**Kick-off: industrial quadcopter with gimbal camera**

Inspection firms and rescue crews need a folding quadcopter that they can take from a car, set up by hand and fly in rain. Specialist dealers will sell and repair it, 20,000 a year. They ship batteries apart from the aircraft and want damaged outer parts replaced with hand tools.

Targets:
- Hover for 43 minutes (0.72 h) with the camera, on 52.8 V, which suits the dealers' chargers. A battery failure in flight must still allow a landing.
- Peak lift 160 N. Take-off mass at most 9 kg.
- The camera comes off by hand, and its mount takes other payloads up to 0.93 kg.
- Open, without propellers: at most 860 mm wide, 750 mm long and 460 mm high.
- Withstand a 3 g landing on both legs at 9 kg.
- IP45 to IEC 60529, from -10 to 40 °C.

The camera houses four given cores: zoom, 38 x 38 x 88 mm and 190 g; thermal, 23 x 23 x 38 mm; wide, 12 x 12 x 20 mm; laser rangefinder, 14 x 18 x 32 mm. It pans 270 degrees either way, tilts from 25 degrees up to straight down, and keeps the horizon level in a 40 degree bank, all at 90 degrees a second. When parked, it must clear flat ground by 35 mm at any tilt.

Updates go through a USB-C socket that crews can reach without tools.

The production cost aim is 3,800 euros, of which the camera cores and electronics will take most. Structure must therefore need little machine time.

Our maker builds cast and moulded instrument housings. It has no composite lay-up, and assembly is by people with hand drivers.

## Design

**Lift and flying time**

1. *Load cases.* Peak lift is 160 / 4 = 40 N a rotor. At 9 kg that is 160 / 88 = 1.8 times the weight. A 3 g landing puts 3 x 9 x 9.81 / 2 = 132 N on each leg.

2. *Propellers of 532 mm, to be enlarged.* The mass budget is 7.13 kg and hover takes about 700 W. Propellers of 18 inches would need about 21/18 of that, 817 W, and cut the flight to 0.62 h. At 26 inches, with the same 60 mm between front and rear discs, the aircraft would be about 790 mm long, over the limit.

3. *Direct-drive motors.* Hover needs 0.5 N m at 2,840 rpm, and 40 N needs 1.2 N m at 4,270 rpm. The motor gives 0.8 N m rated and 1.6 peak, so a reducer would add only mass. Two 688 bearings, 15 mm apart and preloaded with 25 N, carry each rotor. The motors hang under the arms, which leaves the tops free for antennas clear of the blades.

4. *Folding blades in glass-filled nylon.* A blade of about 29 g, centred 113 mm out, pulls 0.029 x 0.113 x 503² = 830 N at the motor's top speed of 4,800 rpm. Its pivot is held on both sides, by a cast hub and a stamped plate.

**Two batteries, one lever**

5. *Two packs of 274 Wh.* One large pack would be simpler, but its failure ends the flight. Ideal diodes join the two, and either must carry hover for a landing. At the cells' mean voltage, 274 / 5.935 = 46.2 V, that is 700 / 46.2 = 15.2 A, and 19 A from a nearly empty pack at the 7.5 kg estimated below. A lead for 14 A would fall short, so each pack has one for 19 A and a 40 A fuse. The cells, 2.36 kg centred 48 mm behind the middle, largely balance a 0.83 kg camera 155 mm ahead.

6. *A quarter-turn lever locks both packs.* Its sprung balls press them onto their connectors. A 20 W heater film in each cell block serves the cold limit.

**Arms that fold with live wires inside**

7. *Bought carbon tubes, 22 mm outside and 20 inside.* A cast aluminium arm with the 1.8 mm wall used in the chassis would weigh about 75 g, against 25 g. Where the tube leaves its knuckle, lift bends it with 40 x 244.5 = 9.8 N m. Over a section modulus of 331 mm³ that is 30 MPa.

8. *The hinge pin sits 11.5 mm off the arm's axis.* A central pin would block the wires. A nylon sleeve slides over the closed hinge and turns 60 degrees. Three claws climb 3 degree ramps, which hold by friction, and a sprung ball keeps the setting. The 11.3 N m there puts about 330 N on the worst claw, or 8 MPa in shear.

9. *Four M3 screws hold each arm root.* At the seat, 40 x 332.5 = 13.3 N m gives about 320 N in the most loaded screw. The chassis wall is 5.5 mm thick there.

**A body for this volume and cost**

10. *Die-cast chassis and belly cover.* Milling the frame from solid would suit a few hundred aircraft, but not 20,000 at this cost. The cover is screwed down near the arm and leg seats and closes the chassis to a box. Moulded PC-ABS above it forms the nose and sensor deck.

11. *Cooling air stays outside the dry rooms.* It crosses the nose in its own duct, where the vision computer's heat sink hangs. Foam seals the belly and nose, and a two-lipped silicone gasket seals the deck.

12. *The flight controller floats.* With a steel plate it weighs 33 g and stands on four gel pads totalling 835 N/m, so it rings at 25 Hz. In hover the rotors excite it at 47 Hz and above.

13. *Two T-legs.* At the socket's mouth the strut is bent by 132 N x 105 mm = 13.9 N m. A 20 x 18 mm carbon tube takes this at 51 MPa. A threaded collar frees it by hand.

**Camera**

14. *Three like direct drives: pan, roll, tilt.* Geared servos would bring backlash into a zoomed picture. Roll and tilt pass through the centres of mass that they carry, so the motors mainly accelerate. Reaching 90 degrees a second in 0.1 s takes 15.7 rad/s².

| Axis | Estimated need | Motor, rated / peak |
|---|---|---|
| Pan | 0.83 kg at 60 mm: 0.047 N m | 0.06 / 0.12 N m |
| Roll, tilt | at most 0.83 kg at 40 mm: 0.021 N m | 0.06 / 0.12 N m |

Each has two 8 x 12 mm bearings, 8.5 mm apart between centres. The roll pair is loaded most, as the camera hangs 90 mm ahead of it: one bearing takes at most 8.1 x 98.5 / 8.5 = 94 N in level flight. Die-cast halves close round the drives.

15. *Damped bayonet mount.* Four silicone dampers carry it, with a wire loop through each in case the rubber tears. Three unevenly spaced lugs let the payload enter one way only. It turns 45 degrees and a sprung button latches it.

**Making**

- Die-cast A380: chassis, belly cover, hinge halves, motor mounts, bases and bells, hubs, leg sockets, gimbal and camera shells. Only bearing seats, hinge faces, holes and similar fits are machined. The shapes need draft and even walls.
- Injection moulded: PC-ABS housings, PC pod covers and antenna domes, glass-filled nylon blades and locks. Walls are mostly 1.6 to 2 mm.
- Moulded silicone seals and dampers; die-cut foam.
- Stamped 5052 sheet, 2 mm: blade plates, damper plate and brackets.
- Turned: motor shafts, spacers, gimbal carriers and rotors.
- Bought: carbon tubes, motor kits, bearings, cells, connectors, camera cores, stereo modules, vision computer, radio, receiver, fan and slip ring.

**Cables**

- Each arm carries two AWG16 supply leads, a screened throttle line and a coaxial cable; rear arms carry a second coax. Each supply has a 20 A fuse for a 17 A peak.
- Speed controllers sit in the arm tips, so motor leads are short.
- Pan uses a slip ring. At roll and tilt the wires twist inside hollow shafts.

**Assembly and service**

1. Screw the spine to the chassis. Build the motors into their tubs, then fit roots, arms, sleeves and tubs.
2. Fit the nose, flight controller, power board and radios. Close the pods.
3. Fit the tray, sensors, computer and top cover, then the belly cover.
4. Fit the legs and the damped mount.
5. Build the gimbal round its drives and twist it on.
6. Fit propellers, packs and lever.

Blades, legs and payload come off from outside. The USB-C socket is under a tethered cap on the top cover.

**Check against the brief**

- Flying time: missed at the estimated mass, and to be tested. 548 Wh x 0.92 / 700 W = 0.72 h, with nothing spare. At the 7.5 kg estimated below, power rises with mass to the power 1.5, to about 755 W, which leaves 0.67 h. The propellers must grow to 24 inches: 755 x 21 / 24 = 661 W gives 0.76 h before their own added mass, so hover power must be measured with them before the arms are tooled. The arms must then spread them, to about 738 mm of aircraft length and also sideways: at the rear only 635 - 610 = 25 mm would part the discs, and in front they would all but meet the camera mount's brackets. How the longer arms and blades fold has to be worked out, and the flight controller needs softer gel pads, as hover falls to 47 x (21 / 24)² = 36 Hz.
- Landing on one battery: to be tested. At 7.5 kg, hover on one nearly empty pack, at 3.3 V a cell, takes 755 / (12 x 3.3) = 19 A, 5 A more than a 14 A lead would carry. Each pack's fuse, lead and diode are rated for it, and for short bursts at a pack's half of peak lift, 4 x 17 / 2 = 34 A. At 19 A the AWG14 lead, of 0.0083 ohm a metre, sheds 0.0083 x 19² = 3 W a metre. On one pack, though, full lift would draw 4 x 17 = 68 A and could blow its 40 A fuse in flight. The flight controller must then hold the four motors to 34 A together, 34 / 19 = 1.8 times what hover takes; this limit is still to be set and tested.
- Peak lift 160 N: to be tested; motor torque suffices, also with the larger propellers: 1.2 x 24 / 21 = 1.4 N m of 1.6.
- Mass: met, 7.13 kg budgeted of 9 kg. An estimate with all wiring is 7.5 kg.
- Size: met as modelled, about 780 x 662 x 412 mm of 860 x 750 x 460. With the larger propellers it is about 738 mm long, which leaves 12 mm and, like the width, must be checked once their arms are drawn.
- Set-up and camera change by hand: met, with sleeves, leg collars and the release button.
- Repair with hand tools: met for blades and legs. An arm's tube is bonded and its cables reach into the body, so how a dealer frees them and the root has to be worked out, and changing an arm is to be tested.
- Batteries shipped apart: met, as both slide out once the lever is turned. They must still pass the UN 38.3 tests.
- Payload of 0.93 kg: to be tested on the dampers.
- Camera cores: met, all four are housed at their given sizes.
- Camera travel: met, with pan 320 degrees either way, tilt -120 to +30 and roll -90 to +60. Toward the low side of a 40 degree bank, though, it can aim no higher than 10 degrees below the horizon, and toward the high side no lower than 120 - 40 = 80 degrees below it. The buyer must say whether 25 degrees up and straight down are needed there too; tilt would then need 25 + 40 = 65 degrees up, 90 + 40 = 130 degrees down and new stops. Speed: to be tested.
- Ground clearance: to be tested; 42 mm at the worst tilt leaves 7 mm for the dampers' sag.
- 3 g landing: to be tested, once the overloaded roll bearings named below are changed. The struts have margin, at 51 MPa of the several hundred that such tubes bear. The cast sockets are thin at their ears: 4 mm, under 132 N x 127 mm = 16.8 N m at the chassis. Their stress must be worked out before tooling.
- IP45 and temperature: to be tested.
- USB-C access: met.
- Assembly with hand drivers: met for the screws only. Pack cases are welded and bearings pressed, so these need equipment or a supplier.
- Cost: not costed; the parts must be priced before tooling. Castings, mouldings, bought tubes and like gimbal drives serve it.

Weaknesses still open:
- The gimbal bearings aren't sized for a drop. Even a 3 g landing puts up to 3 x 94 = 282 N on one roll bearing, over its static rating of about 270 N, so that pair must be larger or wider apart.
- The sleeve's mould shuts at 0.55 degrees and will wear; its maker must say how long it lasts at 80,000 sleeves a year.
- The lever's balls give about 8.6 N against an estimated 5 to 8 N from the connector seals, whose push is still to be measured; if it comes near 8.6 N, stronger plungers are needed. A pack that is pushed back meets the lever after 0.6 mm.
- Packs left in the aircraft slowly drain, so they are stored outside it. How long they may stay in has to be worked out.

**Locks that can be left open in flight**

No sensor watches the arm sleeves or battery lever, so the crew must look. One left open can drop the aircraft on people: a switch at each must keep the motors from starting until all five are locked, which adds wires in the arms. Where each switch sits, how it stays dry and how the power board reads it have to be worked out.

The model that follows still lacks these switches, the larger propellers with their respaced arms and softer gel pads, and the stronger roll bearings. All three hold up release.

design.py (build123d, millimetres) builds the pieces and their assembly, and ends with product, the parts list, where each made piece names the folder of its shop programs. Its other words: bodies: what moves as one, the first standing still; joins: how the copies of a body hold; joints: a tree, each at 0 in the pose drawn; stops: copies that meet at the end of a range; followers: pushed along until they touch; order: each copy with the way it comes from, and how far; show: about six seconds of the product at work; bends: pressed aside as the other moves; yearly: how many are made in a year; spec: the ratings, loads, sizes and flows of such a product; drives: what moves each axis; tools: tool points with their payload; balances: it walks, flies, swims or balances; harnesses: wires and cables with their ends, holds and runs, cut to length. Part 1 of 4:

FILE: design.py
"""Folding industrial quadcopter with twin batteries and a three-axis gimbal camera. x right, y forward, z up."""

from functools import cache
from math import asin, atan2, copysign, cos, degrees, hypot, pi, radians, sin, sqrt, tan

from build123d import *


# ---- Body
BELLY_Z, RIM_Z, DECK_Z, TRAY_Z, SEAM_Z, TOP_Z = 248, 252, 289, 381, 395, 409
CHASSIS_H, BAY_H, TRAY_H, COVER_H = DECK_Z - RIM_Z, TRAY_Z - DECK_Z, SEAM_Z - TRAY_Z, TOP_Z - SEAM_Z
HALF_WIDTH, TAIL_Y, BULKHEAD_Y, NOSE_Y = 63, -114, 49, 142
WALL, SKIN, CAST_WALL, SEAT_WALL = 2, 1.6, 1.8, 5.5
COVE = WALL / 2  # radius of the mouldings' inside corners
GASKET_T, GASKET_GAP, GASKET_BAND, COLLAR_GAP, COLLAR_SQUEEZE = 2, 1.6, (0.1, 2.3), 1.2, 0.15  # silicone of 20 Shore A, squeezed by a fifth
LIP_T, LIP_BACK, LIP_ROOT = 0.6, [(GASKET_BAND[1], -0.2), (0.6, 0.35)], (1.5, -0.6)  # the deck gasket's lips, of 50 Shore A: depth in the seam, reach past the rim
FOAM_T, NOSE_BAND, DUCT_SEAL_T, INLET_SEAL_T = 2.5, (0, SKIN), 3.5, 3  # closed-cell foam, squeezed by a third
NOSE_H, TRAY_RIM, COVER_RIM = BAY_H - GASKET_GAP, TRAY_H - GASKET_GAP / 2, GASKET_GAP / 2
BELLY_POSTS = [(35, -112, -120), (57, -89, 15), (56, -28, 0), (56, 28, 0), (65, 98, -40)]  # place, and heading of the web to the wall
BELLY_SCREWS = [(s * x, y) for x, y, _ in BELLY_POSTS for s in (1, -1)]
BELLY_VENT, VENT_D, MEMBRANE = (27, -66), 4, (10, 0.3)
END_PANELS = [(TAIL_Y, 34, 273), (NOSE_Y, 60, 276)]  # sunk in the chassis's end walls: wall, width, lower edge
BRACKET_X, BRACKET_YS = 42, (72, 132)
BRACKET_SCREWS = [(s * BRACKET_X, y) for s in (1, -1) for y in BRACKET_YS]
NOSE_SCREWS = [(s * x, y) for x, y in ((42, 84), (30, 131)) for s in (1, -1)]
SPINE_HALF, SPINE_END, SPINE_FRONT, SPINE_YS = 5.3, -120.6, 48.5, (-95, -35, 38)
WIRE_WAY = (66, 22, 4, 0, 68)  # width, length, radius, centre: through deck and nose floor
POWER_SIZE, POWER_Y, POWER_Z = (94, 84), -14, 281
POWER_HOLES = [(s * 42, t * 22) for s in (1, -1) for t in (1, -1)]
FLIGHT_SIZE, FLIGHT_Y, FLIGHT_Z = (64, 36), 101, 298
FLIGHT_HOLES = [(s * 27, t * 13) for s in (1, -1) for t in (1, -1)]
FLIGHT_MASS, GEL_PAD, SNUBBER_D, SWAY = (42, 34, 2), (6, 6, 5), 4.6, 0.8  # 33 g on four gel pads ring at 25 Hz, under the rotors' 47 to 142
PORT_SIZE, PORT_Y, PORT_Z = (72, 36), -62, 395
PORT_HOLES = [(s * 32, t * 14) for s in (1, -1) for t in (1, -1)]
TOP_LAMPS, BUTTON_AT, USB_AT = [(-21, 7), (0, 7)], (20, 7), (16, -10)  # on the port board
CAP_ANCHOR = -20
BELLY_LAMPS = [(0, -50), (0, 22)]
RADIO_Y, RECEIVER_Y, MODULE_Z, MODULE_EAR = 120, -80, 283, 19
COMPUTER_Y, COMPUTER_Z, COMPUTER_SIZE = 88, 386, (54, 72, 9)
COMPUTER_HOLES = [(s * 31, t * 28) for s in (1, -1) for t in (1, -1)]
DUCT_Y, DUCT_W, DUCT_L, FAN_X, FAN_LEAD = 112, 30, 104, 34, (39, 104)
DUCT_MOUTH, DUCT_FLARE = 7, 1.3  # length of each flared mouth, and how far it opens at the flange
PILOT_Z, LEAD_Z = 308, 262
COVER_SCREWS = [(s * x, y) for x, y in ((43, -90), (41, 22), (45, 122)) for s in (1, -1)]
LENS_D, RANGER = 10, (22, 8)
STEREO_BASE, SIDE_BASE, SIDE_Y, STEREO_HOLE, STEREO_EAR = 88, 110, 6, 24, 54
UP_STEREO, DOWN_STEREO = (0, -18), (-28, -14)
BOARD_T = 1.6

# ---- Batteries
PACK_W, PACK_H, PACK_X, PACK_Z = 65, 91.5, 38, 335
PACK_SEAM_Y, PACK_REAR, PACK_FRONT, PACK_RAMP = -48, 72, 93, 4
RAIL_W, RAIL_H, RAIL_YS, RAIL_PLAY, PACK_DRAFT = 5, 2.6, (-107, 15, 41), 0.1, 0.55  # a rail's rear end, the top of its rise, its front end
RAIL_FOOT = (BAY_H - PACK_H) / 2 + RAIL_H - RAIL_PLAY
RAIL_RISE = (RAIL_YS[1] - PACK_SEAM_Y) * tan(radians(PACK_DRAFT))
BAY_PAD, BAY_PAD_AT = (18, 24, 1.5), (23, 28)  # foam that presses each pack onto its lower rail
CELL_T, CELL_W, CELL_L, CELL_X, FRAME_W = 4.1, 78, 136, -2, 26  # the stack has 13% of room to swell
CELL_PAD, CELL_STRIP, CELL_CHEEK, CHEEK_Z = (12 * CELL_T, CELL_W, 2), (20, 60, 3), (60, 20, 4), 52  # foam behind, over and under, and beside the cells
CELL_END = WALL + CELL_PAD[2] + CELL_L - PACK_REAR
BMS_SIZE, BMS_Z, BMS_HOLES = (50, 74), 76, [(0, 32), (0, -32)]
CELL_TABS, HEATER_TABS, SENSOR_TABS, BLADES = [(-21, -30 + 5 * i) for i in range(13)], [(16, 27), (16, 33)], [(17, -34), (17, -30.5)], (-10, -5, 0, 5, 10)
TABS = [(*place, *((5, 0.8) if i in (0, 12) else (3, 0.6))) for i, place in enumerate(CELL_TABS + HEATER_TABS + SENSOR_TABS)]  # place, width, thickness
TAB_PLAY, PACK_VENT = 0.4, (CELL_X, 24)
GAUGE, GAUGE_X = (4.4, 16, 2), 21.6  # the window of the charge lamps
LEVER_L, LEVER_T, LOCK_TURN = 52, 9.5, 90
LEVER_GAP, DETENT_X, DIMPLE = PACK_SEAM_Y - PACK_REAR - SPINE_END, 15, 0.4
LEVER_PLUNGER, ARM_PLUNGER = (6, 7, 5, 1.6), (5, 6, 4, 1)  # ball plungers GN 614: diameter, length, ball, stroke

# ---- Arms: seat on the chassis, heading from +x, rise, length to the rotor, cant of the motor, lean of the hinge pin, angle of the stowed blades
FRONT_ARM = dict(seat=(69, 121, 267), heading=32, rise=0.6, length=332.5, cant=3.5, lean=-6, stow=-15)
REAR_ARM = dict(seat=(56, -112, 270), heading=-35, rise=1.5, length=318, cant=0, lean=26, stow=20)
ARMS = [(FRONT_ARM, 1), (FRONT_ARM, -1), (REAR_ARM, -1), (REAR_ARM, 1)]
ARM_NAMES = ["front right", "front left", "rear left", "rear right"]
ROTOR_ANGLES = [40, 97, 153, 62]
SEAT_HALF, ROOT_BOLT, ROOT_FLOOR, WIRE_BORE = 19, 9.4, 6.5, 12
ROOT_BOLTS, ROOT_DOWELS = [(ROOT_BOLT, 0), (0, ROOT_BOLT), (-ROOT_BOLT, 0), (0, -ROOT_BOLT)], [(-7, 7), (-7, -7)]
DOWEL_FIT, DOWEL_SLOT = 3.02, 0.6  # the root's hole and slot across, and the slot's travel
HINGE_X, HINGE_Y, HINGE_R, LUG_R, PIN_D, FOLD = 50, 11.5, 17.2, 4, 4, 112
LUG_HALF, HINGE_SPRING, GATE_FLAT = 3.6, 0.85, 17
SPIGOT_X, HEAD_X, CORE_R, TUBE_X, TUBE_PIN_X, KNUCKLE_END = 38, 58, 14.9, 60, 76, 88
SLEEVE_X, SLEEVE_L, SLEEVE_R, SLEEVE_TURN, SLEEVE_BACK = 33.5, 50, 20.3, 60, 30
CLAWS, CLAW_HALF, CLAW_R, RAMP_X, RAMP = (0, 120, 240), 19, 15.25, 37.2, 3  # the sleeve's claws from the pin's side, and the ramps that they climb
CLICK_X, CLICK_R, CLICKS = 54, 18, (-13, -6.5, 0, 6.5, 13)  # notches that the knuckle's ball drops into
TUBE_D, TUBE_SEAT, TUBE_END, SOCKET_END, CROSS_X = 22, 22.2, -28, -56, -42
POD_H, POD_EAR, MAST_X, POST_H, DOME_Z, DOME_H = 17, 22.5, 19, 67, 9, 46
ESC_SIZE, ESC_X, ESC_Z, ESC_HOLES = (49, 31), -1, -10, [(4.5, 12.3), (18, -12.3)]
PHASE_X, PHASE_SEAT, POD_FLOOR, POD_EAR_T = 27, 7.8, 2.5 - POD_H, 3.4
GAP_PAD, GAP_PAD_XS, GAP_PAD_FITTED = (6, 15, 1), (4.8, 16.2), 0.8  # under the upper and the lower switches
SUPPLY_PADS, PHASE_PADS = [(-10.5, -3), (-10.5, 3)], [(12.2, y) for y in (-6, 0, 6)]

# ---- Motors and propellers, measured down from the arm's axis
MOTOR_R, SKIRT_Z, STATOR_Z, STATOR_H, STATOR_R, POST_R = 33, -27, -30, 9, 30, 10
MOTOR_BOLTS = [(s * 10, t * 10) for s in (1, -1) for t in (1, -1)]
BEARING_ZS, BELL_TOP, RING_END, BELL_Z, YOKE_R = (-23, -43), -44, -46, -50, 31.8
PRESS_SEAT, BOND_SEAT, BOND_SEAT_L = 15.99, 16.02, 6  # bores for the upper and the lower bearing
PIVOT_X, HUB_BOLT, HUB_T, BLADE_T, PLATE_T, NECK_R = 20, 11, 5, 6.5, 2, 8
STOP_X, STOP_R = 7, 3.5
PRELOAD = 0.6  # fitted height of the wave spring behind each pair of bearings
BLADE_Z = BELL_Z - HUB_T - 1 - BLADE_T / 2
PLATE_Z = BLADE_Z - BLADE_T / 2 - 0.5 - PLATE_T
BLADE_FOLD = degrees(atan2(HUB_BOLT, STOP_X - PIVOT_X) - asin((NECK_R + STOP_R) / hypot(HUB_BOLT, STOP_X - PIVOT_X)))
# from the pivot: station, trailing edge, leading edge, height of mid chord, pitch angle, thickness, edge land, camber
BLADE_ROWS = [
    (12, -7.5, 7.5, 0, 0, 4.6, 3.6, 0),
    (30, -16, 16, -2, 17, 4.3, 1.4, 0.02),
    (52, -24, 23, -5, 24, 4.2, 0.9, 0.04),
    (82, -24, 23, -5, 21, 3.8, 0.9, 0.04),
    (122, -19, 21, -3.5, 16, 3.2, 0.9, 0.04),
    (165, -14, 17, -2, 12.5, 2.6, 0.9, 0.04),
    (204, -11, 12, -1, 10, 2, 0.9, 0.04),
    (230, -11, 5, -0.5, 9, 1.6, 0.9, 0.03),
    (246, -13, -7, -1, 8.5, 1.1, 0.9, 0.02),
]

# ---- Legs, measured up the strut from the skid's axis
SKID_X, SKID_Z, SKID_D, SKID_L, SPLAY = 190, 13, 16, 334, 25
STRUT_D, STRUT_FOOT, STRUT_TOP, LEG_MOUTH, LEG_DOME, LEG_THREAD = 20, 9, 272, 248, 288, 28
LEG_BOLT_Y, LEG_BOLT_Z, LEG_EAR_T = 20, 265, 4
TEE_BOLT = (15, 13)
COLLAR_Z, STRUT_PIN = LEG_MOUTH - 0.5, (3, 24)  # the collar presses on the upper cross pin and stays clear of the socket's mouth
STRUT_PIN_ZS = (19, COLLAR_Z + STRUT_PIN[0] / 2)
COLLAR_H, COLLAR_PITCH, COLLAR_THREAD, COLLAR_RING, COLLAR_RING_Z = 11.5, 1.5, (2.4, 7.4), (26, 1.5), LEG_MOUTH + 9.4

# ---- Gimbal: x along the lens, origin where pan and roll cross
PAN_Y, ROLL_Z, PAN_HEADING, CAMERA_X = 155, 98, -12, 18
BALANCE_X, BALANCE_Y = 7, 4  # the tilt and roll axes pass through the centres of mass that they carry
TILT_X = CAMERA_X + BALANCE_X
STOP_LUG, ROLL_RIM_END, TILT_RIM_ENDS = (3, 2.4, 17.5, 4), 4.4, (9.2, 11.9)  # roll ends at -90 and 60, tilt at 42 and -132 degrees
PAN_DRIVE, ROLL_DRIVE, TILT_DRIVE, DRIVE_L = 97, -75, -43, 18
HUB_R, CARRIER_R, ROTOR_R, DRIVE_BORE = 18, 16.5, 15.5, 5.5
FLANGE_Z, STACK, SHAFT_END, PILOT, BOND = 1.5, (3, 12), -5.5, (9, 2), 0.12  # carrier's flange, stator, rotor's tail and pilot, glue line in the cast seats
WIRE_BUSH, ENCODER_RING, IDLER_SEAT = (5, 6.4, 2), (8.03, 11.4, 4), 11
ROTOR_BOLTS = [(s * 7, t * 7) for s in (1, -1) for t in (1, -1)]
DRIVER_HOLES = [(0, 12), (0, -12)]
PHASE_PINS = [(11.5 * cos(radians(a)), 11.5 * sin(radians(a))) for a in (35, 51, 67)]
PAN_ARM = [(-14, 100), (-89, 61, 9), (-89, 0), (-72, 0), (-72, 52, 8), (-14, 84)]
PAN_ARM_HALF, PAN_ARM_BOLTS = 11, [(-26, 85.5), (-80.5, 54), (-80.5, 25)]
YOKE_BOLTS = [(-52, 26), (TILT_X - 14, 49)]
CAMERA_HALF, CAMERA_H, CAMERA_BACK, CAMERA_FACE, BEZEL_T = 42, 34, -58, 48, 7
CAMERA_BOLTS = [(-44, 22), (-44, -22)]
BEZEL_BOLTS = [(s * 37, t * 16) for t in (1, -1) for s in (1, -1)]
ZOOM, THERMAL, WIDE, LASER = (14, 0, 36, (38, 38, 88)), (-20, -12, 21, (23, 23, 38)), (-12, 17, 9, (12, 12, 20)), (-26, 13, 12, (14, 18, 32))  # y, z, window, body
ZOOM_BOLTS = [(-20, ZOOM[0]), (24, ZOOM[0])]
HEAD_SIZE, HEAD_AT, HEAD_HOLES = (46, 28), (-14, -21, -27), [(-19, -10), (19, 10)]
PLUG_H, SOCKET_H, SOCKET_TOP, SOCKET_PILOT, PLUG_R, LAND_R, RING_R, RING_H = 7, 5, 15, 18, 19.2, 21, 24.4, 7.5
LUGS, LUG_SPAN, LAND_H, PAYLOAD_TURN = (90, 200, 340), 18, 2, 45  # uneven, so that the payload enters one way only
BUTTON_Y, BUTTON_D, BUTTON_SEAT, BUTTON_STROKE, PAYLOAD_SEAL = 25.8, 6, 8, 3, (31, 1.5)
PLUG_Z = ROLL_Z + PAN_DRIVE + DRIVE_L
MOUNT_Z, MOUNT_T = PLUG_Z + PLUG_H + SOCKET_H, 2
SOCKET_BOLTS = [(s * 9.5, t * 9.5) for s in (1, -1) for t in (1, -1)]
WING_X, WING_R, WING_ANGLE, WING_L, DAMPER_Y, DAMPER_GAP, DAMPER_NECK = 22, 10, 50, 34, 62, 18, 8
WEB_X = 48

ADD, CUT, KEEP, ASIDE = Mode.ADD, Mode.SUBTRACT, Mode.INTERSECT, Mode.PRIVATE
UP, DOWN, FORE, AFT, RIGHT, LEFT = (0, 0, 1), (0, 0, -1), (0, 1, 0), (0, -1, 0), (1, 0, 0), (-1, 0, 0)
PITCH = {2: 0.4, 2.5: 0.45, 3: 0.5, 4: 0.7}


# ======== Sketches and features
def slope(angle):
    return tan(radians(angle))


def headings(corners):
    points = [Vector(c[0], c[1]) for c in corners]
    return points, [(b - a).normalized() for a, b in zip(points, points[1:] + points[:1])]


def moved_in(corners, inset):
    """The corners with all edges moved in, or each by its own amount."""
    insets = inset if isinstance(inset, list) else [inset] * len(corners)
    points, ways = headings(corners)
    moved = []
    for i, corner in enumerate(corners):
        turn = ways[i - 1].cross(ways[i]).Z
        point = points[i] + (ways[i] * insets[i - 1] - ways[i - 1] * insets[i]) / turn
        moved.append((point.X, point.Y, *(max(r - copysign(1, turn) * min(insets[i - 1], insets[i]), 0.3) for r in corner[2:])))
    return moved


def outline(corners, inset=0, z=0):
    """A face from corners (x, y, radius), anticlockwise."""
    corners = moved_in(corners, inset) if inset else corners
    points, ways = headings(corners)
    turns = []
    for i, corner in enumerate(corners):
        a, b, point = ways[i - 1], ways[i], points[i] + Vector(0, 0, z)
        run = corner[2] * slope(a.get_angle(b) / 2) if corner[2:] else 0
        turns.append((point - a * run, a, point + b * run))
    edges = []
    for i, (start, way, end) in enumerate(turns):
        if (start - turns[i - 1][2]).length > 1e-6:
            edges.append(Edge.make_line(turns[i - 1][2], start))
        if (end - start).length > 1e-6:
            edges.append(Edge.make_tangent_arc(start, way, end))
    return Face(Wire(edges))


def oblong(w, h, r=0, x=0, y=0):
    return [(x + s * w / 2, y + t * h / 2, r)[: 3 if r else 2] for s, t in ((1, -1), (1, 1), (-1, 1), (-1, -1))]


def both_sides(half):
    return half + [(-x, *rest) for x, *rest in reversed(half)]


def prism(corners, *levels, mode=ADD, on=Plane.XY):
    """A drafted body through levels (height, inset)."""
    return loft([on * outline(corners, inset, z) for z, inset in levels], ruled=True, mode=mode)


def slab(corners, z0, z1, draft=0, mode=ADD, on=Plane.XY):
    """An extrusion from z0 to z1 that narrows toward z1 by the draft angle."""
    if draft:
        return prism(corners, (z0, 0), (z1, abs(z1 - z0) * slope(draft)), mode=mode, on=on)
    return extrude(on * outline(corners, 0, z0), z1 - z0, dir=on.z_dir, mode=mode)


def coved(corners, *levels, on=Plane.XY):
    """The room in a moulding: its last level is the floor, which is rounded into the walls."""
    with BuildPart(mode=ASIDE) as room:
        prism(corners, *levels, on=on)
        depth = Axis(on.origin, on.z_dir * (levels[-1][0] - levels[0][0]))
        fillet(room.faces().sort_by(depth)[-1].edges(), COVE)
    return room.part


def turned(profile, mode=ADD, on=Plane.XY, arc=360):
    """A body of revolution from corners (radius, height, blend)."""
    return revolve(on * (Plane.XZ * outline(profile)), Axis(on.origin, on.z_dir), arc, mode=mode)


def ring(bore, outside, z0, z1, **more):
    return turned([(bore / 2, z0), (outside / 2, z0), (outside / 2, z1), (bore / 2, z1)], **more)


def pegs(spots, d, z0, z1, draft=0, mode=ADD, on=Plane.XY):
    """Round bosses or holes, d across at z0, narrowing toward z1."""
    profile = outline([(0, z0), (d / 2, z0), (d / 2 - abs(z1 - z0) * slope(draft), z1), (0, z1)])
    peg = Solid.revolve(Plane.XZ * profile, 360, Axis.Z)
    add([on.location * Pos(x, y) * peg for x, y in spots], mode=mode)


def sector(middle, half):
    """Corners of a wedge about z that spans the rings of the locks."""
    return [(r * cos(radians(middle + s * half)), r * sin(radians(middle + s * half))) for r, s in ((6, -1), (40, -1), (40, 1), (6, 1))]


def hole(at, along, d, depth, **more):
    return dict(at=[round(v, 3) for v in at], along=[round(v, 5) for v in along], d=d, depth=depth, **more)


def tapped(at, along, size, depth):
    return hole(at, along, round(size - PITCH[size], 2), depth + 4 * PITCH[size], tap=size, tap_depth=depth)


def reamed(at, along, d, depth):
    return hole(at, along, round(d - 0.2, 1), depth, ream=d)


def drill(holes):
    """Drilled, tapped and reamed holes, each ending in the drill's point."""
    cuts = []
    for h in holes:
        r, depth = h.get("ream", h["d"]) / 2, h["depth"]
        mouth = [(h["tap"] / 2, -0.2), (h["tap"] / 2, h["tap_depth"]), (r, h["tap_depth"])] if "tap" in h else [(r, -0.2)]
        profile = outline([(0, -0.2), *mouth, (r, depth), (0, depth + 0.6 * r)])
        cuts.append(Plane(h["at"], z_dir=h["along"]) * Solid.revolve(Plane.XZ * profile, 360, Axis.Z))
    add(cuts, mode=CUT)


def allowance(angle, radius, t):
    return radians(abs(angle)) * (radius + k_factor(radius, t) * t)


def k_factor(radius, t):
    return 0.38 if radius <= t else 0.43 if radius <= 3 * t else 0.5


def folded(flat, t, bends, start):
    """Sheet metal from its flat; bends (x where it starts, angle, inner radius) run along y."""
    place = Location()
    for x, angle, radius in [*bends, (500, 0, 0)]:
        for panel in (flat & outline(oblong(x - start, 999, 0, (x + start) / 2))).faces():
            extrude(place * panel, t, dir=Plane(place).z_dir)
        if angle:
            start = x + allowance(angle, radius, t)
            centre = Vector(x, 0, t + radius if angle > 0 else -radius)
            for strip in (flat & outline(oblong(start - x, 999, 0, (x + start) / 2))).faces():
                box = strip.bounding_box()
                section = Plane.YZ * outline(oblong(box.size.Y, t, 0, box.center().Y, t / 2), 0, x)
                revolve(place * section, Axis(centre, (0, -angle, 0)).located(place), abs(angle))
            place = place * Pos(centre) * Rot(0, -angle, 0) * Pos(-centre) * Pos(x - start, 0, 0)


def spot(place, x, y, z):
    return [round(v, 3) for v in (place * Pos(x, y, z)).position]


def way(place, x, y, z):
    return [round(v, 5) for v in (place * Pos(x, y, z)).position - place.position]


def arm_frame(arm, side):
    """x along the arm from its seat, z up."""
    x, y, z = arm["seat"]
    return Pos(side * x, y, z) * Rot(0, 0, 90 + side * (arm["heading"] - 90)) * Rot(0, -arm["rise"], 0)


def hinge_frame(arm, side):
    """The arm's frame rolled so that y points the way it folds and z along the pin."""
    return arm_frame(arm, side) * Rot(arm["lean"] if side * arm["heading"] < 0 else 180 - arm["lean"], 0, 0)


def canted(angle):
    return Pos(CROSS_X, 0, 0) * Rot(0, angle, 0) * Pos(-CROSS_X, 0, 0)


CENTRE = [(0, 0)]
ALONG_X = Plane.YZ.location
ARM_AT = [arm_frame(*a) for a in ARMS]
HINGE_AT = [hinge_frame(*a) for a in ARMS]
TIP_AT = [at * Pos(arm["length"], 0, 0) for at, (arm, _) in zip(ARM_AT, ARMS)]
POD_AT = [tip * canted(-arm["cant"]) for tip, (arm, _) in zip(TIP_AT, ARMS)]
LEG_AT = [Rot(0, 0, turn) * Pos(SKID_X, 0, SKID_Z) * Rot(0, -SPLAY, 0) for turn in (0, 180)]
FLANK_AT = [Rot(0, 0, turn) * Pos(HALF_WIDTH, 0, RIM_Z) * Rot(0, -1, 0) * ALONG_X * Pos(0, LEG_BOLT_Z - RIM_Z) for turn in (0, 180)]
LEG_BOLTS = [(LEG_BOLT_Y, 0), (-LEG_BOLT_Y, 0)]


# ======== Body
def seat_corners(arm):
    return [(*spot(arm_frame(arm, 1), 0, s * SEAT_HALF, RIM_Z - arm["seat"][2])[:2], 3) for s in (-1, 1)]


CHASSIS = both_sides([(25, TAIL_Y, 6), *seat_corners(REAR_ARM), (HALF_WIDTH, -86, 12), (HALF_WIDTH, 84, 20), *seat_corners(FRONT_ARM), (50, NOSE_Y, 8)])
MODULE_SCREWS = [(s * MODULE_EAR, y) for y in (RADIO_Y, RECEIVER_Y) for s in (1, -1)]
POWER_SCREWS = [(x, POWER_Y + y) for x, y in POWER_HOLES]
DOWN_SCREWS = [(DOWN_STEREO[0], DOWN_STEREO[1] + s * STEREO_EAR) for s in (1, -1)]
DOWN_SEAT = BELLY_Z + 12.5
CHASSIS_HOLES = [
    *(tapped((x, y, 0), UP, 3, 7) for x, y in BELLY_SCREWS + BRACKET_SCREWS),
    *(tapped((x, y, CHASSIS_H), DOWN, 3, 8) for x, y in NOSE_SCREWS),
    *(tapped((x, y, POWER_Z - RIM_Z), UP, 2.5, 4.2) for x, y in POWER_SCREWS),
    *(tapped((x, y, MODULE_Z - 4 - RIM_Z), UP, 2.5, 5) for x, y in MODULE_SCREWS),
    *(tapped((x, y, DOWN_SEAT - RIM_Z), UP, 2.5, 5) for x, y in DOWN_SCREWS),
    *(tapped(spot(Pos(0, 0, -RIM_Z) * at, x, y, 0), way(at, 0, 0, -1), 4, 8) for at in FLANK_AT for x, y in LEG_BOLTS),
    *(tapped(spot(Pos(0, 0, -RIM_Z) * at, 0, y, z), way(at, -1, 0, 0), 3, SEAT_WALL + 1.2) for at in HINGE_AT for y, z in ROOT_BOLTS),
    *(reamed(spot(Pos(0, 0, -RIM_Z) * at, 0, y, z), way(at, -1, 0, 0), 3, 3.6) for at in HINGE_AT for y, z in ROOT_DOWELS),
    *(hole(spot(Pos(0, 0, -RIM_Z) * at, 0, 0, 0), way(at, -1, 0, 0), WIRE_BORE, SEAT_WALL + 0.5) for at in HINGE_AT),
    hole((0, NOSE_Y, LEAD_Z - RIM_Z), (0, -1, 0), 6, 4),
]


def chassis_level(z, wall=0, seat_wall=0):
    rises = {1: REAR_ARM["rise"], 13: REAR_ARM["rise"], 5: FRONT_ARM["rise"], 9: FRONT_ARM["rise"]}
    return z, [seat_wall + z * slope(rises[i]) if i in rises else wall + z * slope(1) for i in range(len(CHASSIS))]


def rails(on):
    """From the packs' seam forward each rail widens and rises with the case's draft, and so centres the nose on its connector."""
    rear, crest, front = RAIL_YS
    half = RAIL_W / 2 + 0.1
    plan = both_sides([(half, rear, 2), (half, PACK_SEAM_Y), (half + 0.85 * RAIL_RISE, crest), (half + 0.85 * RAIL_RISE, front, 1)])
    side = [(rear - 1, -1), (front + 1, -1), (front + 1, RAIL_FOOT + RAIL_RISE), (crest, RAIL_FOOT + RAIL_RISE), (PACK_SEAM_Y, RAIL_FOOT), (rear - 1, RAIL_FOOT)]
    rail = slab(plan, 0, 5, 3, ASIDE) & slab(side, -9, 9, 0, ASIDE, Plane.YZ)
    add([on.location * Pos(s * PACK_X, 0) * rail for s in (1, -1)])


def make_chassis(machined=True):
    """The centre frame, open below."""
    under = CHASSIS_H - CAST_WALL
    with BuildPart() as p:
        prism(CHASSIS, chassis_level(0), chassis_level(CHASSIS_H - 1), chassis_level(CHASSIS_H, 1, 1))
        prism(CHASSIS, chassis_level(0, CAST_WALL, SEAT_WALL), chassis_level(under, CAST_WALL + 0.2, SEAT_WALL), mode=CUT)
        for y in (-62, 48, 93):  # ribs, pads and bosses
            slab(oblong(2 * HALF_WIDTH - 3, 2, 0, 0, y), under + 0.5, under - 4, 2)
        for s in (1, -1):
            slab(oblong(6, 52, 2, s * (HALF_WIDTH - 4), 0), under + 0.5, 6, 1.2)
            for x, y, heading in BELLY_POSTS:
                slab(oblong(6.4, 7.4, 0, 2.8), under + 0.5, 1.5, 1, on=Plane(Pos(s * x, y) * Rot(0, 0, 90 + s * (heading - 90))))
            slab(oblong(3.4, 8.8, 0, s * BRACKET_X, BRACKET_YS[1] + 4.8), under + 0.5, 1.5, 1)
        rails(Plane.XY.offset(CHASSIS_H))
        for y, width, z in END_PANELS:
            prism(oblong(width, 4, 1, 0, y + copysign(1.1, y)), (z - RIM_Z, 0), (CHASSIS_H, -0.35), mode=CUT)
        pegs(BELLY_SCREWS, 8.4, under, 0, 1)
        pegs(BRACKET_SCREWS, 7.2, under, 0, 1)
        pegs(NOSE_SCREWS, 7, under, under - 5, 2)
        pegs(POWER_SCREWS, 6, under, POWER_Z - RIM_Z, 2)
        pegs(MODULE_SCREWS, 6, under, MODULE_Z - 4 - RIM_Z, 2)
        pegs(DOWN_SCREWS, 6.5, under, DOWN_SEAT - RIM_Z, 1)
        slab(oblong(*WIRE_WAY), CHASSIS_H, under, 3, CUT)
        pegs([(0, y) for y in SPINE_YS], 3.4, CHASSIS_H, under, 3, CUT)
        if machined:
            drill(CHASSIS_HOLES)
    return p.part


def make_belly():
    """Cast, and screwed down at each leg and arm seat: it closes the chassis to a box."""
    rim = RIM_Z - BELLY_Z - GASKET_GAP
    x, y = DOWN_STEREO
    with BuildPart() as p:
        prism(CHASSIS, (0, 1.2), (1.2, 0.03), (rim, 0))
        prism(CHASSIS, (SKIN, 2.6), (rim, WALL), mode=CUT)
        slab(oblong(18, 9, 4, *BELLY_VENT), 0, 0.4, 10, CUT)
        pegs([BELLY_VENT], VENT_D, SKIN, 0, 3, CUT)
        pegs(BELLY_SCREWS + BRACKET_SCREWS, 7.6, SKIN, RIM_Z - BELLY_Z, 2)
        pegs(BELLY_SCREWS + BRACKET_SCREWS, 3.6, RIM_Z - BELLY_Z, 0, 2, CUT)
        pegs(BELLY_LAMPS, 16.2, SKIN, 0, 1, CUT)
        stereo_windows(Plane((x, y, 0), x_dir=(0, 1, 0), z_dir=UP), SKIN, 0)
    return p.part


def windows(base, gap):
    """Outlines round the two lenses and the ranger of a stereo module."""
    return [oblong(w + 2 * gap, h + 2 * gap, h / 2 + gap, x) for w, h, x in ((LENS_D, LENS_D, base / 2), (LENS_D, LENS_D, -base / 2), (*RANGER, 0))]


def stereo_windows(on, z0, z1, base=STEREO_BASE, gap=COLLAR_GAP, mode=CUT):
    for window in windows(base, gap):
        slab(window, z0, z1, 0, mode, on)


def make_window_seal():
    """Three collars on a web, for the modules that look up and down"""
    with BuildPart() as p:
        slab(oblong(STEREO_BASE + 14, 14, 6.5), -SKIN - 0.9, -SKIN)
        stereo_windows(Plane.XY, -SKIN, -0.1, gap=COLLAR_GAP + COLLAR_SQUEEZE, mode=ADD)
        stereo_windows(Plane.XY, -3, 0, gap=-COLLAR_SQUEEZE)
    return p.part


def make_gasket():
    """Squeezed by a third between chassis and belly"""
    with BuildPart() as p:
        extrude(outline(CHASSIS, GASKET_BAND[0]) - outline(CHASSIS, GASKET_BAND[1]), FOAM_T, dir=UP)
    return p.part


def make_spine():
    """The wall between the batteries: a web with ribs on both sides."""
    length, middle = SPINE_FRONT - SPINE_END, (SPINE_FRONT + SPINE_END) / 2
    tail = Plane.XZ.offset(-SPINE_END).shift_origin((0, SPINE_END, BAY_H / 2))
    with BuildPart() as p:
        slab(oblong(length, BAY_H, 0, middle, BAY_H / 2), 0, SPINE_HALF, on=Plane.YZ)
        across = (length - WALL) / 4
        for i in range(4):  # pockets
            for z in (BAY_H / 4 + 0.5, BAY_H * 3 / 4 - 0.5):
                pocket = oblong(across - WALL, BAY_H / 2 - 3, 3, middle + (i - 1.5) * across, z)
                add(coved(pocket, (SPINE_HALF, 0), (0.9, 0.12), on=Plane.YZ), mode=CUT)
        mirror(about=Plane.YZ)
        for z0, z1 in ((0, 11), (BAY_H, BAY_H - 11)):
            for y in SPINE_YS:
                turned([(0, z0), (3.2, z0), (3.2, z1), (0, z1 + (z1 - z0) / 20)], on=Plane((0, y, 0)))
            pegs([(0, y) for y in SPINE_YS], 2.3, z0, z0 + (z1 - z0) * 0.85, 0, CUT)
        turned([(0, 0), (4.8, 0), (4.8, -9.5), (0, -10)], on=tail)
        pegs(CENTRE, 5, 0, -8, 0, CUT, tail)
        ring(6, 9, 0, 1.5, on=tail, arc=90)
    return p.part


def make_lever():
    """The battery lock: the spine's lug runs in the half-round recess, and a sprung ball in each arm clicks into its pack and presses it home."""
    d, length, *_ = LEVER_PLUNGER
    with BuildPart() as p:
        prism(oblong(LEVER_L, 10.6, 4), (0, 0), (LEVER_T - 1.5, 0.15), (LEVER_T, [3, 0.3, 3, 0.3]))
        for s in (1, -1):  # pockets
            for x in (8.8, 22):
                slab(oblong(3.4, 6.4, 1.5, s * x), 0, LEVER_T - 2.2, 1, CUT)
            pegs([(s * DETENT_X, 0)], d + 0.1, 0, length, 0, CUT)
        pegs(CENTRE, 5.3, 0, LEVER_T, 0.5, CUT)
        ring(0, 12, 0, 1.8, mode=CUT, arc=90 + LOCK_TURN)
    return p.part


NOSE = both_sides([(62, BULKHEAD_Y, 3), (62, 84, 8), (56, 95, 8), (56, NOSE_Y - 1, 10)])
NOSE_SIDE_AT = [Plane((s * 61.95, 62, BAY_H - 6), z_dir=(s, 0, 0)) for s in (1, -1)]
NOSE_SIDE_AT += [Plane((s * 38, NOSE_Y - 1.05, BAY_H - 6), z_dir=(0, 1, 0)) for s in (1, -1)]
INLET_XS, INLET_EAR = (PACK_X + CELL_X, -PACK_X - CELL_X), 17
INLET_BODY, INLET_FLANGE, INLET_FACE, INLET_SEAL = oblong(26, 12, 1), 2, 4, oblong(29.6, 16, 3)
SNUBBER_TOP = FLIGHT_Z + BOARD_T + SWAY


def nose_insets(rear, wall=0):
    return [wall + v for v in (1, 9, 1, 1, 1, 9, 1, rear)]


def nose_room():
    return coved([(x, y, max(r, 4)) for x, y, r in NOSE], (BAY_H, SKIN), (WALL, nose_insets(1, SKIN)))


def make_nose():
    front, back = Plane.XZ.offset(1 - NOSE_Y), Plane.XZ.offset(-BULKHEAD_Y)
    with BuildPart() as p:
        prism(NOSE, (0, nose_insets(0)), (BAY_H, 0))
        add(nose_room(), mode=CUT)
        split(bisect_by=Plane.XY.offset(NOSE_H), keep=Keep.BOTTOM)
        slab(oblong(*WIRE_WAY), 0, WALL, 2, CUT)
        pegs(NOSE_SCREWS, 3.4, 0, WALL, 1, CUT)
        posts = [(x, FLIGHT_Y + y) for x, y in FLIGHT_HOLES]
        pegs(posts, SNUBBER_D, SNUBBER_TOP - DECK_Z, WALL, -0.6)
        pegs(posts, 1.85, SNUBBER_TOP - DECK_Z, 4.4, 0.55, CUT)
        for i in range(5):  # cooling slots
            slab(oblong(26, 2.6, 1.2, DUCT_Y, BAY_H - 26 + 5 * i), -60, 60, 0, CUT, Plane.YZ)
        slab(oblong(80, 44, 6, 0, 58), 1.2, -1.2, 10, on=front)
        slab(oblong(44, 24, 7, 0, PILOT_Z - DECK_Z), 1.2, -1.2, 10, on=front)
        slab(oblong(60, 6, 2, 0, 6.5), 1.2, -0.4, 10, on=front)
        pegs([(0, PILOT_Z - DECK_Z)], 14.4, -1.2, 3, 1, CUT, front)
        for x in INLET_XS:
            slab(oblong(26.3, 12.3, 1, x, BAY_H / 2), 0, -3, 1, CUT, back)
            for s in (1, -1):
                slab(oblong(5, 4.4, 1, x + s * INLET_EAR, BULKHEAD_Y + 2.7), WALL - 0.5, BAY_H / 2 + 3, 0.6)
                pegs([(x + s * INLET_EAR, BAY_H / 2)], 1.75, 0, -6, 0, CUT, back)
        for on in NOSE_SIDE_AT:
            pegs(CENTRE, 2.5, 1, -3, 0, CUT, on)
    return p.part


def make_nose_gasket():
    with BuildPart() as p:
        extrude(outline(NOSE, NOSE_BAND[0]) - outline(NOSE, NOSE_BAND[1]), FOAM_T, dir=UP)
    return p.part


def make_inlet_seal():
    """Lies on an inlet's flange; the pack presses on it, which shuts in the blades and the pack's own opening"""
    with BuildPart() as p:
        extrude(outline(INLET_SEAL) - outline(INLET_BODY), INLET_SEAL_T, dir=UP)
    return p.part


TRAY = both_sides([(53, TAIL_Y, 5), (62, -104, 6), (62, 86, 8), (58, 97, 8), (58, NOSE_Y + 1, 6)])
# stereo modules: x along the bar, y up, z the way they look, origin on the outer wall
STEREO_AT = [Plane((0, NOSE_Y + 1, 0), (-1, 0, 0), (0, 1, 0)), Plane((0, TAIL_Y, 0), (1, 0, 0), (0, -1, 0))]
STEREO_AT += [Plane((s * 62, SIDE_Y, 0), (0, s, 0), (s, 0, 0)) for s in (1, -1)]
STEREO_BASES = (STEREO_BASE, STEREO_BASE, SIDE_BASE, SIDE_BASE)
STEREO_SCREWS = [spot(on.location, s * STEREO_HOLE, 0, -7.5)[:2] for on in STEREO_AT for s in (1, -1)]
UP_SCREWS = [(UP_STEREO[0] + s * STEREO_HOLE, UP_STEREO[1]) for s in (1, -1)]
PORT_SCREWS = [(x, PORT_Y + y) for x, y in PORT_HOLES]
COMPUTER_SCREWS = [(x, COMPUTER_Y + y) for x, y in COMPUTER_HOLES]
TRAY_HOLES = [hole(spot(Pos(0, 0, -BAY_H) * on.location, 0, 0, -1.6), -on.z_dir, 1.75, 6) for on in NOSE_SIDE_AT]


def rim_windows(z):
    for on, base in zip(STEREO_AT, STEREO_BASES):
        stereo_windows(Plane(Pos(0, 0, z) * on.location), 1, -2.6, base)


def seam_band(*levels, mode=ADD):
    """Runs along the deck's seam and round its windows, through levels (depth, reach past the rims)."""
    (inner, low), (outer, high) = ((depth, GASKET_GAP / 2 + reach) for depth, reach in levels)
    with BuildPart(mode=ASIDE) as band:
        prism(TRAY, (-high, outer), (high, outer))
        prism(TRAY, (-high, outer), (-low, inner), (low, inner), (high, outer), mode=CUT)
        for on, base in zip(STEREO_AT, STEREO_BASES):
            for window in windows(base, COLLAR_GAP):
                prism(window, *((-depth, -reach) for depth, reach in levels), on=on)
    add(band.part, mode=mode)


def make_deck_gasket():
    """A V that opens outward: one lip bends against the tray and one against the top cover, and its heel grips the stereo modules' lenses"""
    depth, reach = LIP_BACK[1]
    with BuildPart() as p:
        seam_band(*LIP_BACK)
        seam_band(LIP_ROOT, (depth, reach - LIP_T), mode=CUT)
        for on, base in zip(STEREO_AT, STEREO_BASES):
            stereo_windows(on, -3, 1, base, -COLLAR_SQUEEZE)
    return p.part


def make_tray(machined=True):
    """The floor of the sensor deck, with the batteries' upper rails."""
    with BuildPart() as p:
        prism(TRAY, (0, 0.3), (TRAY_H, 0))
        add(coved(TRAY, (TRAY_H, SKIN), (WALL, SKIN + 0.25)), mode=CUT)
        rim_windows(TRAY_H)
        split(bisect_by=Plane.XY.offset(TRAY_RIM), keep=Keep.BOTTOM)
        for s in (1, -1):  # rails, tabs, bosses and openings
            slab(oblong(2, 104, 0.8, s * PACK_X, -33), WALL, -0.8, 3, CUT)
            slab(oblong(14, 22, 3, s * 44, 81), WALL, 0, 2, CUT)
        rails(Plane((0, 0, 0), LEFT, DOWN))
        slab(oblong(SINK_WINDOW, 26, 0, 0, DUCT_Y), WALL, 0, 2, CUT)
        for s in (1, -1):  # the heat sink's sawn ends are glued to these ribs
            slab(oblong(*SINK_RIB[:2], 0, s * (SINK_WINDOW + SINK_RIB[0]) / 2, DUCT_Y), WALL, WALL + SINK_RIB[2], 1)
        pegs([FAN_LEAD], 5, WALL, 0, 2, CUT)
        for on in NOSE_SIDE_AT:
            tab = oblong(4.8, 7, 1) if on.z_dir.X else oblong(7, 4.8, 1)
            slab(tab, 0.5, -10, 1, on=Plane((*spot(on.location, 0, 0, -4.05)[:2], 0)))
        for spots, top, depth in (
            (STEREO_SCREWS, TRAY_H - 6, 6),
            (UP_SCREWS, TOP_Z - 12.5 - TRAY_Z, 10),
            (PORT_SCREWS, PORT_Z - TRAY_Z, 10),
            (COMPUTER_SCREWS, COMPUTER_Z + 3 - TRAY_Z, 6),
            (COVER_SCREWS, TOP_Z - 4 - TRAY_Z, 12),
        ):
            pegs(spots, 4.4, top, WALL, -0.6)
            pegs(spots, 1.85, top, top - depth, 0.55, CUT)
        pegs([(0, y) for y in SPINE_YS], 3.3, WALL, 0, 1, CUT)
        if machined:
            drill(TRAY_HOLES)
    return p.part


def cover_room(mode=ASIDE):
    return prism(TRAY, (0, SKIN), (6.5, SKIN + 0.15), (10.2, 3.6), (COVER_H - SKIN, 7.4), mode=mode)


def make_top_cover():
    under = COVER_H - SKIN
    with BuildPart() as p:
        prism(TRAY, (0, 0), (7, 0.15), (11.4, 2.4), (COVER_H, 7))
        cover_room(CUT)
        rim_windows(0)
        split(bisect_by=Plane.XY.offset(COVER_RIM))
        stereo_windows(Plane((*UP_STEREO, 0)), COVER_H, under)
        pegs(COVER_SCREWS, 8, under + 0.5, COVER_H - 4, 2)
        pegs(COVER_SCREWS, 5, COVER_H, COVER_H - 2.4, 2, CUT)
        pegs(COVER_SCREWS, 2.6, COVER_H, COVER_H - 4, 1, CUT)
        port = Plane((0, PORT_Y, 0))  # lamps, button and socket
        pegs(TOP_LAMPS, 16.2, COVER_H, under, 1, CUT, port)
        pegs([BUTTON_AT], 10.4, COVER_H, under, 1, CUT, port)
        slab(oblong(14, 8, 3, *USB_AT), COVER_H, under, 1, CUT, port)
        pegs([(USB_AT[0] + CAP_ANCHOR, USB_AT[1])], 3, COVER_H, under, 1, CUT, port)
    return p.part


def make_lamp_lens():
    with BuildPart() as p:
        turned([(6.6, -1.2), (9.5, -1.2), (9.5, 0), (8, 0), (7.9, 4, 2), (0, 5), (0, 3.6), (6.4, 2.8, 1)])
    return p.part


def make_button():
    """A silicone key on its own diaphragm; its skirt stands on the port board and keeps the flange against the cover"""
    foot = PORT_Z + BOARD_T + SKIN - TOP_Z
    with BuildPart() as p:
        turned([(0, -5.4), (2, -5.4), (2.3, 1.5), (3.8, 1.5), (4, -1.2), (6.2, -1.6), (6.5, foot), (8, foot), (8, 0), (5.25, 0), (5.25, 2.2, 0.5), (0, 2.2)])
    return p.part


def make_port_cap():
    """Plugs the USB-C opening: a bead under the cover's skin, a tab to lift it by, and a strap to a barbed anchor"""
    with BuildPart() as p:
        slab(oblong(18, 12, 4), 0, 1, 10)
        slab(oblong(15, 5, 2, CAP_ANCHOR + 4.5), 0, 0.8, 10)
        slab(oblong(7, 7, 2.5, 10.5), 0, 2, 10)
        prism(oblong(14.2, 8.2, 3), (0, 0), (-SKIN, 0), (-SKIN - 0.3, -0.35), (-SKIN - 1.2, 0.4))
        turned([(0, 0), (1.55, 0), (1.55, -SKIN), (2.1, -SKIN), (1, -SKIN - 2), (0, -SKIN - 2)], on=Plane((CAP_ANCHOR, 0, 0)))
    return p.part


def duct_form(section):
    """Straight where the fan sits, then flared; it runs on past both ends."""
    end = [(DUCT_L / 2 - DUCT_MOUTH, 0), (DUCT_L / 2 - 1, DUCT_FLARE), (DUCT_L / 2 + DUCT_MOUTH, DUCT_FLARE)]
    return loft([Plane.YZ * outline(both_sides(section(flare)), 0, x) for x, flare in sorted(both_sides(end))], ruled=True, mode=ASIDE)


def duct_room():
    return duct_form(lambda flare: [(DUCT_W / 2 + 0.1, -DUCT_W - 0.1, 0.5), (DUCT_W / 2 + 0.5 + flare, 0)])


def make_duct():
    """Keeps the cooling air apart from the dry nose"""
    with BuildPart() as p:
        half = DUCT_W / 2
        add(duct_form(lambda flare: [(half + 1.5, -DUCT_W - 1.5, 1.8), (half + 1.9 + flare, -1.5), (half + 5, -1.5), (half + 5, 0)]))
        add(duct_room(), mode=CUT)
        slab(oblong(DUCT_L, 60), 0, -40, 1, KEEP)
    return p.part


DUCT_SEAL = both_sides([(DUCT_W / 2 + 3, -DUCT_W - 3, 3), (DUCT_W / 2 + 3 + DUCT_FLARE, 0), (DUCT_W / 2 - 1 + DUCT_FLARE, 0), (DUCT_W / 2 - 1, 1 - DUCT_W, 1)])


def make_duct_seal():
    """Closes the gap between an end of the duct and the nose's slotted wall"""
    with BuildPart() as p:
        slab(DUCT_SEAL, 0, DUCT_SEAL_T)
    return p.part


SINK_T, COMPUTER_PAD = 2.5, (48, 26, 0.5)
SINK = [(-16, SINK_T), (-16, 0)] + [(y + dy, z) for y in range(-12, 13, 6) for dy, z in ((-0.8, 0), (-0.6, -18), (0.6, -18), (0.8, 0))] + [(16, 0), (16, SINK_T)]
SINK_L, SINK_WINDOW, SINK_RIB = 50, 50.4, (1.2, 32, 2.2)


def make_heat_sink():
    """An extruded comb whose fins hang in the duct"""
    with BuildPart() as p:
        slab(SINK, -SINK_L / 2, SINK_L / 2, on=Plane.YZ)
    return p.part


# ======== Battery: z forward from the seam, x outward; turned over, it fits the other bay
def pack_section(inside=False):
    """Inside, the ridge behind each rail groove is rounded into the wall."""
    w, h, g, deep, blend = PACK_W / 2, PACK_H / 2, RAIL_W / 2, RAIL_H, [WALL + 2 * COVE] * inside
    top = [(w, h, 8), (g + 0.6, h, *blend), (g + 0.1, h - deep), (-g - 0.1, h - deep), (-g - 0.6, h, *blend), (-w, h, 5)]
    return top + [(x, -y, *r) for x, y, *r in reversed(top)]


def pack_level(z, wall=0, ramp=0):
    return z, [wall + abs(z) * slope(PACK_DRAFT) + (ramp if i == 11 else 0) for i in range(12)]


def make_pack_rear():
    with BuildPart() as p:
        prism(pack_section(), pack_level(0), pack_level(1.5 - PACK_REAR), pack_level(-PACK_REAR, 1.2))
        prism(pack_section(True), (0, 1.05), (2, 1.1))  # the tongue of the weld
        add(coved(pack_section(True), (2, WALL - 0.02), pack_level(WALL - PACK_REAR, WALL)), mode=CUT)
        with Locations((DETENT_X - PACK_X, 0, DIMPLE - PACK_REAR - LEVER_PLUNGER[2] / 2 - 0.1)):  # for the lock's ball
            Sphere(LEVER_PLUNGER[2] / 2 + 0.1, mode=CUT)
    return p.part


def pack_room():
    return coved(pack_section(True), (0, 1), (2.2, 1.05), pack_level(3, WALL), pack_level(19, WALL, PACK_RAMP), pack_level(PACK_FRONT - WALL, WALL, PACK_RAMP))

def make_pack_front():
    with BuildPart() as p:
        prism(pack_section(), pack_level(0), pack_level(3), pack_level(19, 0, PACK_RAMP), pack_level(PACK_FRONT - 1.5, 0, PACK_RAMP), pack_level(PACK_FRONT, 1.2, PACK_RAMP))
        add(pack_room(), mode=CUT)
        slab(oblong(26.4, 12.4, 1, CELL_X), PACK_FRONT, PACK_FRONT - WALL, 1, CUT)
        slab(oblong(*GAUGE, CELL_X + GAUGE_X), PACK_FRONT, PACK_FRONT - WALL, 1, CUT)
        pegs([PACK_VENT], VENT_D, PACK_FRONT, PACK_FRONT - WALL, 1, CUT)
    return p.part


def make_gauge_lens():
    with BuildPart() as p:
        prism(oblong(*GAUGE), (0, 0.1), (WALL, 0.17))
        prism(oblong(*GAUGE), (0, -1.5), (-1.2, -1.45))
    return p.part


def make_pad(size=CELL_PAD, radius=4):
    with BuildPart() as p:
        slab(oblong(*size[:2], radius), 0, size[2])
    return p.part


def make_cell_frame():
    """Carries the battery board, backs its connector and keeps its screws from the cells"""
    with BuildPart() as p:
        slab(oblong(FRAME_W, BMS_SIZE[1], 3), CELL_END, CELL_END + WALL, 1)
        pegs(BMS_HOLES, 5.4, CELL_END + WALL, BMS_Z, 1)
        pegs([(0, 7), (0, -7)], 2.4, CELL_END + WALL, BMS_Z, 1)
        pegs(BMS_HOLES, 1.85, BMS_Z, CELL_END + WALL, 0.55, CUT)
    return p.part


# ======== Boards
def board(size, holes, d, radius=3, leads=(), lead_d=1.6, slots=()):
    with BuildPart() as p:
        slab(oblong(*size, radius), 0, BOARD_T)
        pegs(holes, d, 0, BOARD_T, 0, CUT)
        if leads:
            pegs(leads, lead_d, 0, BOARD_T, 0, CUT)
        for x, y, w, t in slots:
            slab(oblong(w + TAB_PLAY, t + TAB_PLAY, (t + TAB_PLAY) / 2, x, y), 0, BOARD_T, 0, CUT)
    return p.part


def make_power_board():
    return board(POWER_SIZE, POWER_HOLES, 2.7)


def make_flight_board():
    return board(FLIGHT_SIZE, FLIGHT_HOLES, SNUBBER_D + 2 * SWAY)


def make_port_board():
    return board(PORT_SIZE, PORT_HOLES, 2.4)


def make_battery_board():
    return board(BMS_SIZE, BMS_HOLES, 2.4, leads=[(x, 0) for x in BLADES], slots=TABS)


def make_speed_controller():
    return board(ESC_SIZE, ESC_HOLES, 2.2, 7, SUPPLY_PADS + PHASE_PADS, 2)


def make_camera_board():
    return board(HEAD_SIZE, HEAD_HOLES, 2.2)


def make_gimbal_driver():
    with BuildPart() as p:
        ring(12, 2 * ROTOR_R, 0, 1)
        pegs(DRIVER_HOLES, 2.2, 0, 1, 0, CUT)
        pegs([(x, -y) for x, y in PHASE_PINS], 1, 0, 1, 0, CUT)
    return p.part


# ======== Arms: x along the arm
CLICK_AT = ALONG_X * Pos(0, 0, CLICK_X) * Rot(0, 0, CLAWS[1]) * Pos(CLICK_R - ARM_PLUNGER[3], 0, 0) * ALONG_X
ROOT_HOLES = [hole((0, y, z), RIGHT, 3.4, ROOT_FLOOR + 0.3) for y, z in ROOT_BOLTS] + [reamed((0, *ROOT_DOWELS[0]), RIGHT, DOWEL_FIT, ROOT_FLOOR + 0.6)]
ROOT_HOLES += [reamed((HINGE_X, HINGE_Y, 15), DOWN, PIN_D - 0.02, 31)]
KNUCKLE_HOLES = [reamed((HINGE_X, HINGE_Y, 15), DOWN, PIN_D + 0.04, 31), reamed((TUBE_PIN_X, 0, 13), DOWN, 3, 4)]
KNUCKLE_HOLES += [reamed(spot(CLICK_AT, 0, 0, 0.2), way(CLICK_AT, *DOWN), ARM_PLUNGER[0] - 0.02, 9)]


def hinge_end(toward, lugs, gaps):
    """Trims a hinge half that lies toward +x (1) or -x (-1) of the pin to its face, its stop bevel and its drafted lugs."""
    pin = Plane((HINGE_X, HINGE_Y, 0))

    def between(corners, z0, z1, wider):
        t = wider * 20 * slope(1)
        return slab(corners, -20, 20, 0, ASIDE, pin) & slab([(-20, z0 + t), (20, z0 - t), (20, z1 + t), (-20, z1 - t)], -20, 20, 0, ASIDE, Plane(pin.origin, RIGHT, AFT))

    bevel = (toward * 12 * sin(radians(FOLD / 2)), 12 * cos(radians(FOLD / 2)))
    waste = slab([(0, -40), (0, 0), bevel, (-toward * 20, 12), (-toward * 20, -40)], -20, 20, mode=ASIDE, on=pin)
    lug = [(toward * 12, -LUG_R - 0.3), (toward * 12, LUG_R + 0.2), (-toward * LUG_R, LUG_R - 0.1, 3.8), (-toward * LUG_R, -LUG_R, 3.8)]
    gap = [(-toward, -LUG_R - 0.5), (toward * 4.4, -LUG_R - 0.3), (toward * 4.4, -0.5), (toward * 7.6, 7), (-toward, 7)]
    add(waste - [between(lug, *span, toward) for span in lugs], mode=CUT)
    add([between(gap, *span, -toward) for span in gaps], mode=CUT)


def lands(parting, end, back=0):
    """The rim of a hinge half, with a way for each of the sleeve's claws."""
    behind = [(HINGE_R - 0.05, parting - back)] * bool(back)
    rim = turned([(14, parting - back), *behind, (HINGE_R, parting), (HINGE_R - 0.35, end), (14, end)], ASIDE, Plane.YZ)
    levels = [(parting - back, -0.05)] * bool(back) + [(parting, 0), (end, -0.35)]
    gate_flat = slab([(parting - 20, GATE_FLAT - 0.4), (parting, GATE_FLAT), (parting + 20, GATE_FLAT - 0.4), (parting, 20)], -5, 5, 0, ASIDE, Plane.XZ)
    return rim - gate_flat - [prism(sector(claw + SLEEVE_TURN, CLAW_HALF + 0.6), *levels, mode=ASIDE, on=Plane.YZ) for claw in CLAWS]


def under_ramp(claw, z):
    """What lies on the body's side of the face that a claw and its ramp share."""
    side = [(-20, z - 9), (20, z - 9), (20, z + 20 * slope(RAMP)), (-20, z - 20 * slope(RAMP))]
    return slab(side, 10, 20, 0, ASIDE, Plane(Rot(0, 0, claw) * ALONG_X))


def lug_flat(toward, z0, z1):
    """A milled face of the hinge, square to its pin."""
    slab(oblong(10, 20, 0, HINGE_X + toward * (LUG_R + 0.3 - 5), 12), z0, z1, 0, CUT)


def make_arm_root(machined=True):
    """One dowel places it and the other, in a slot, clocks it. It is screwed on through its open end; the sleeve's claws climb the ramps behind its rim."""
    end, fork = HINGE_X + LUG_R, LUG_HALF + HINGE_SPRING
    with BuildPart() as p:
        turned([(WIRE_BORE / 2, 0), (14.3, 0), (CORE_R, SPIGOT_X), (CORE_R - 0.3, end), (13.2, end), (12.4, ROOT_FLOOR), (WIRE_BORE / 2 + 0.3, ROOT_FLOOR, 0.5)], on=Plane.YZ)
        add(lands(SPIGOT_X, end, 2) - [ALONG_X * under_ramp(claw, RAMP_X) for claw in CLAWS])
        for s in (1, -1):  # ribs under the lugs
            prism([(7.7, s * 4.1), (12.8, s * 4.1), (10.9, s * 8.1), (7.7, s * 11.1)][::s], (6, [-0.85, 0, 0, -0.85] if s > 0 else [0, 0, -0.85, -0.85]), (end, 0), on=Plane.YZ)
        hinge_end(-1, [(fork - 0.25, 9), (-9, 0.25 - fork)], [(0.25 - fork, fork - 0.25)])
        if machined:
            lug_flat(-1, -fork, fork)
            slab(oblong(DOWEL_FIT, DOWEL_FIT + DOWEL_SLOT, DOWEL_FIT / 2, *ROOT_DOWELS[1]), 0, ROOT_FLOOR + 0.3, 0, CUT, Plane.YZ)
            drill(ROOT_HOLES)
    return p.part


def make_knuckle(machined=True):
    """Pinned and bonded on the tube; the sleeve's shoulder draws its head against the root."""
    tip, cast = HINGE_X - LUG_R, LUG_HALF + 0.25
    seat = [(TUBE_SEAT / 2 + 0.5, KNUCKLE_END), (TUBE_SEAT / 2, KNUCKLE_END - 0.5), (TUBE_SEAT / 2, TUBE_X)]
    if not machined:
        seat = [(TUBE_SEAT / 2 - 0.3, KNUCKLE_END), (TUBE_SEAT / 2 - 0.9, TUBE_X)]
    with BuildPart() as p:
        turned([(CORE_R - 0.3, tip), (CORE_R, HEAD_X), (13.25, HEAD_X), (12.8, KNUCKLE_END), *seat, (9.7, TUBE_X), (10.4, tip)], on=Plane.YZ)
        add(lands(HEAD_X, tip))
        slab(oblong(4.6, 8.5, 0, HINGE_Y - 1.85), TUBE_X, tip, 1, on=Plane.YZ)
        hinge_end(1, [(-cast, cast)], [(cast, 9.4), (-9.4, -cast)])
        if machined:
            for s in (1, -1):
                lug_flat(1, s * LUG_HALF, s * (LUG_HALF + 4))
            drill(KNUCKLE_HOLES)
    return p.part


def flutes(radius, z0, z1, count=16):
    pegs([((radius + 1.3) * cos(2 * pi * (i + 0.5) / count), (radius + 1.3) * sin(2 * pi * (i + 0.5) / count)) for i in range(count)], 4, z0, z1, 1.5, CUT)


def minor(d, pitch):
    return d / 2 - 0.54 * pitch


SLEEVE_FLOOR = HEAD_X - SLEEVE_X


def sleeve_channels(turn=0, start=2):
    """Three grooves along the sleeve; those over the claws run in under its wide part."""
    run = (SLEEVE_L + 1 - start) * slope(0.55)
    inner = CLAW_R - (start - 2) * slope(0.55)
    band = turned([(inner, start), (17.6, start), (17.6 + run, SLEEVE_L + 1), (inner - run, SLEEVE_L + 1)], ASIDE)
    return [(band & prism(sector(claw + turn, CLAW_HALF + 0.2), (start, 0), (SLEEVE_L + 1, -run), mode=ASIDE)) - under_ramp(claw, RAMP_X - SLEEVE_X) for claw in CLAWS]
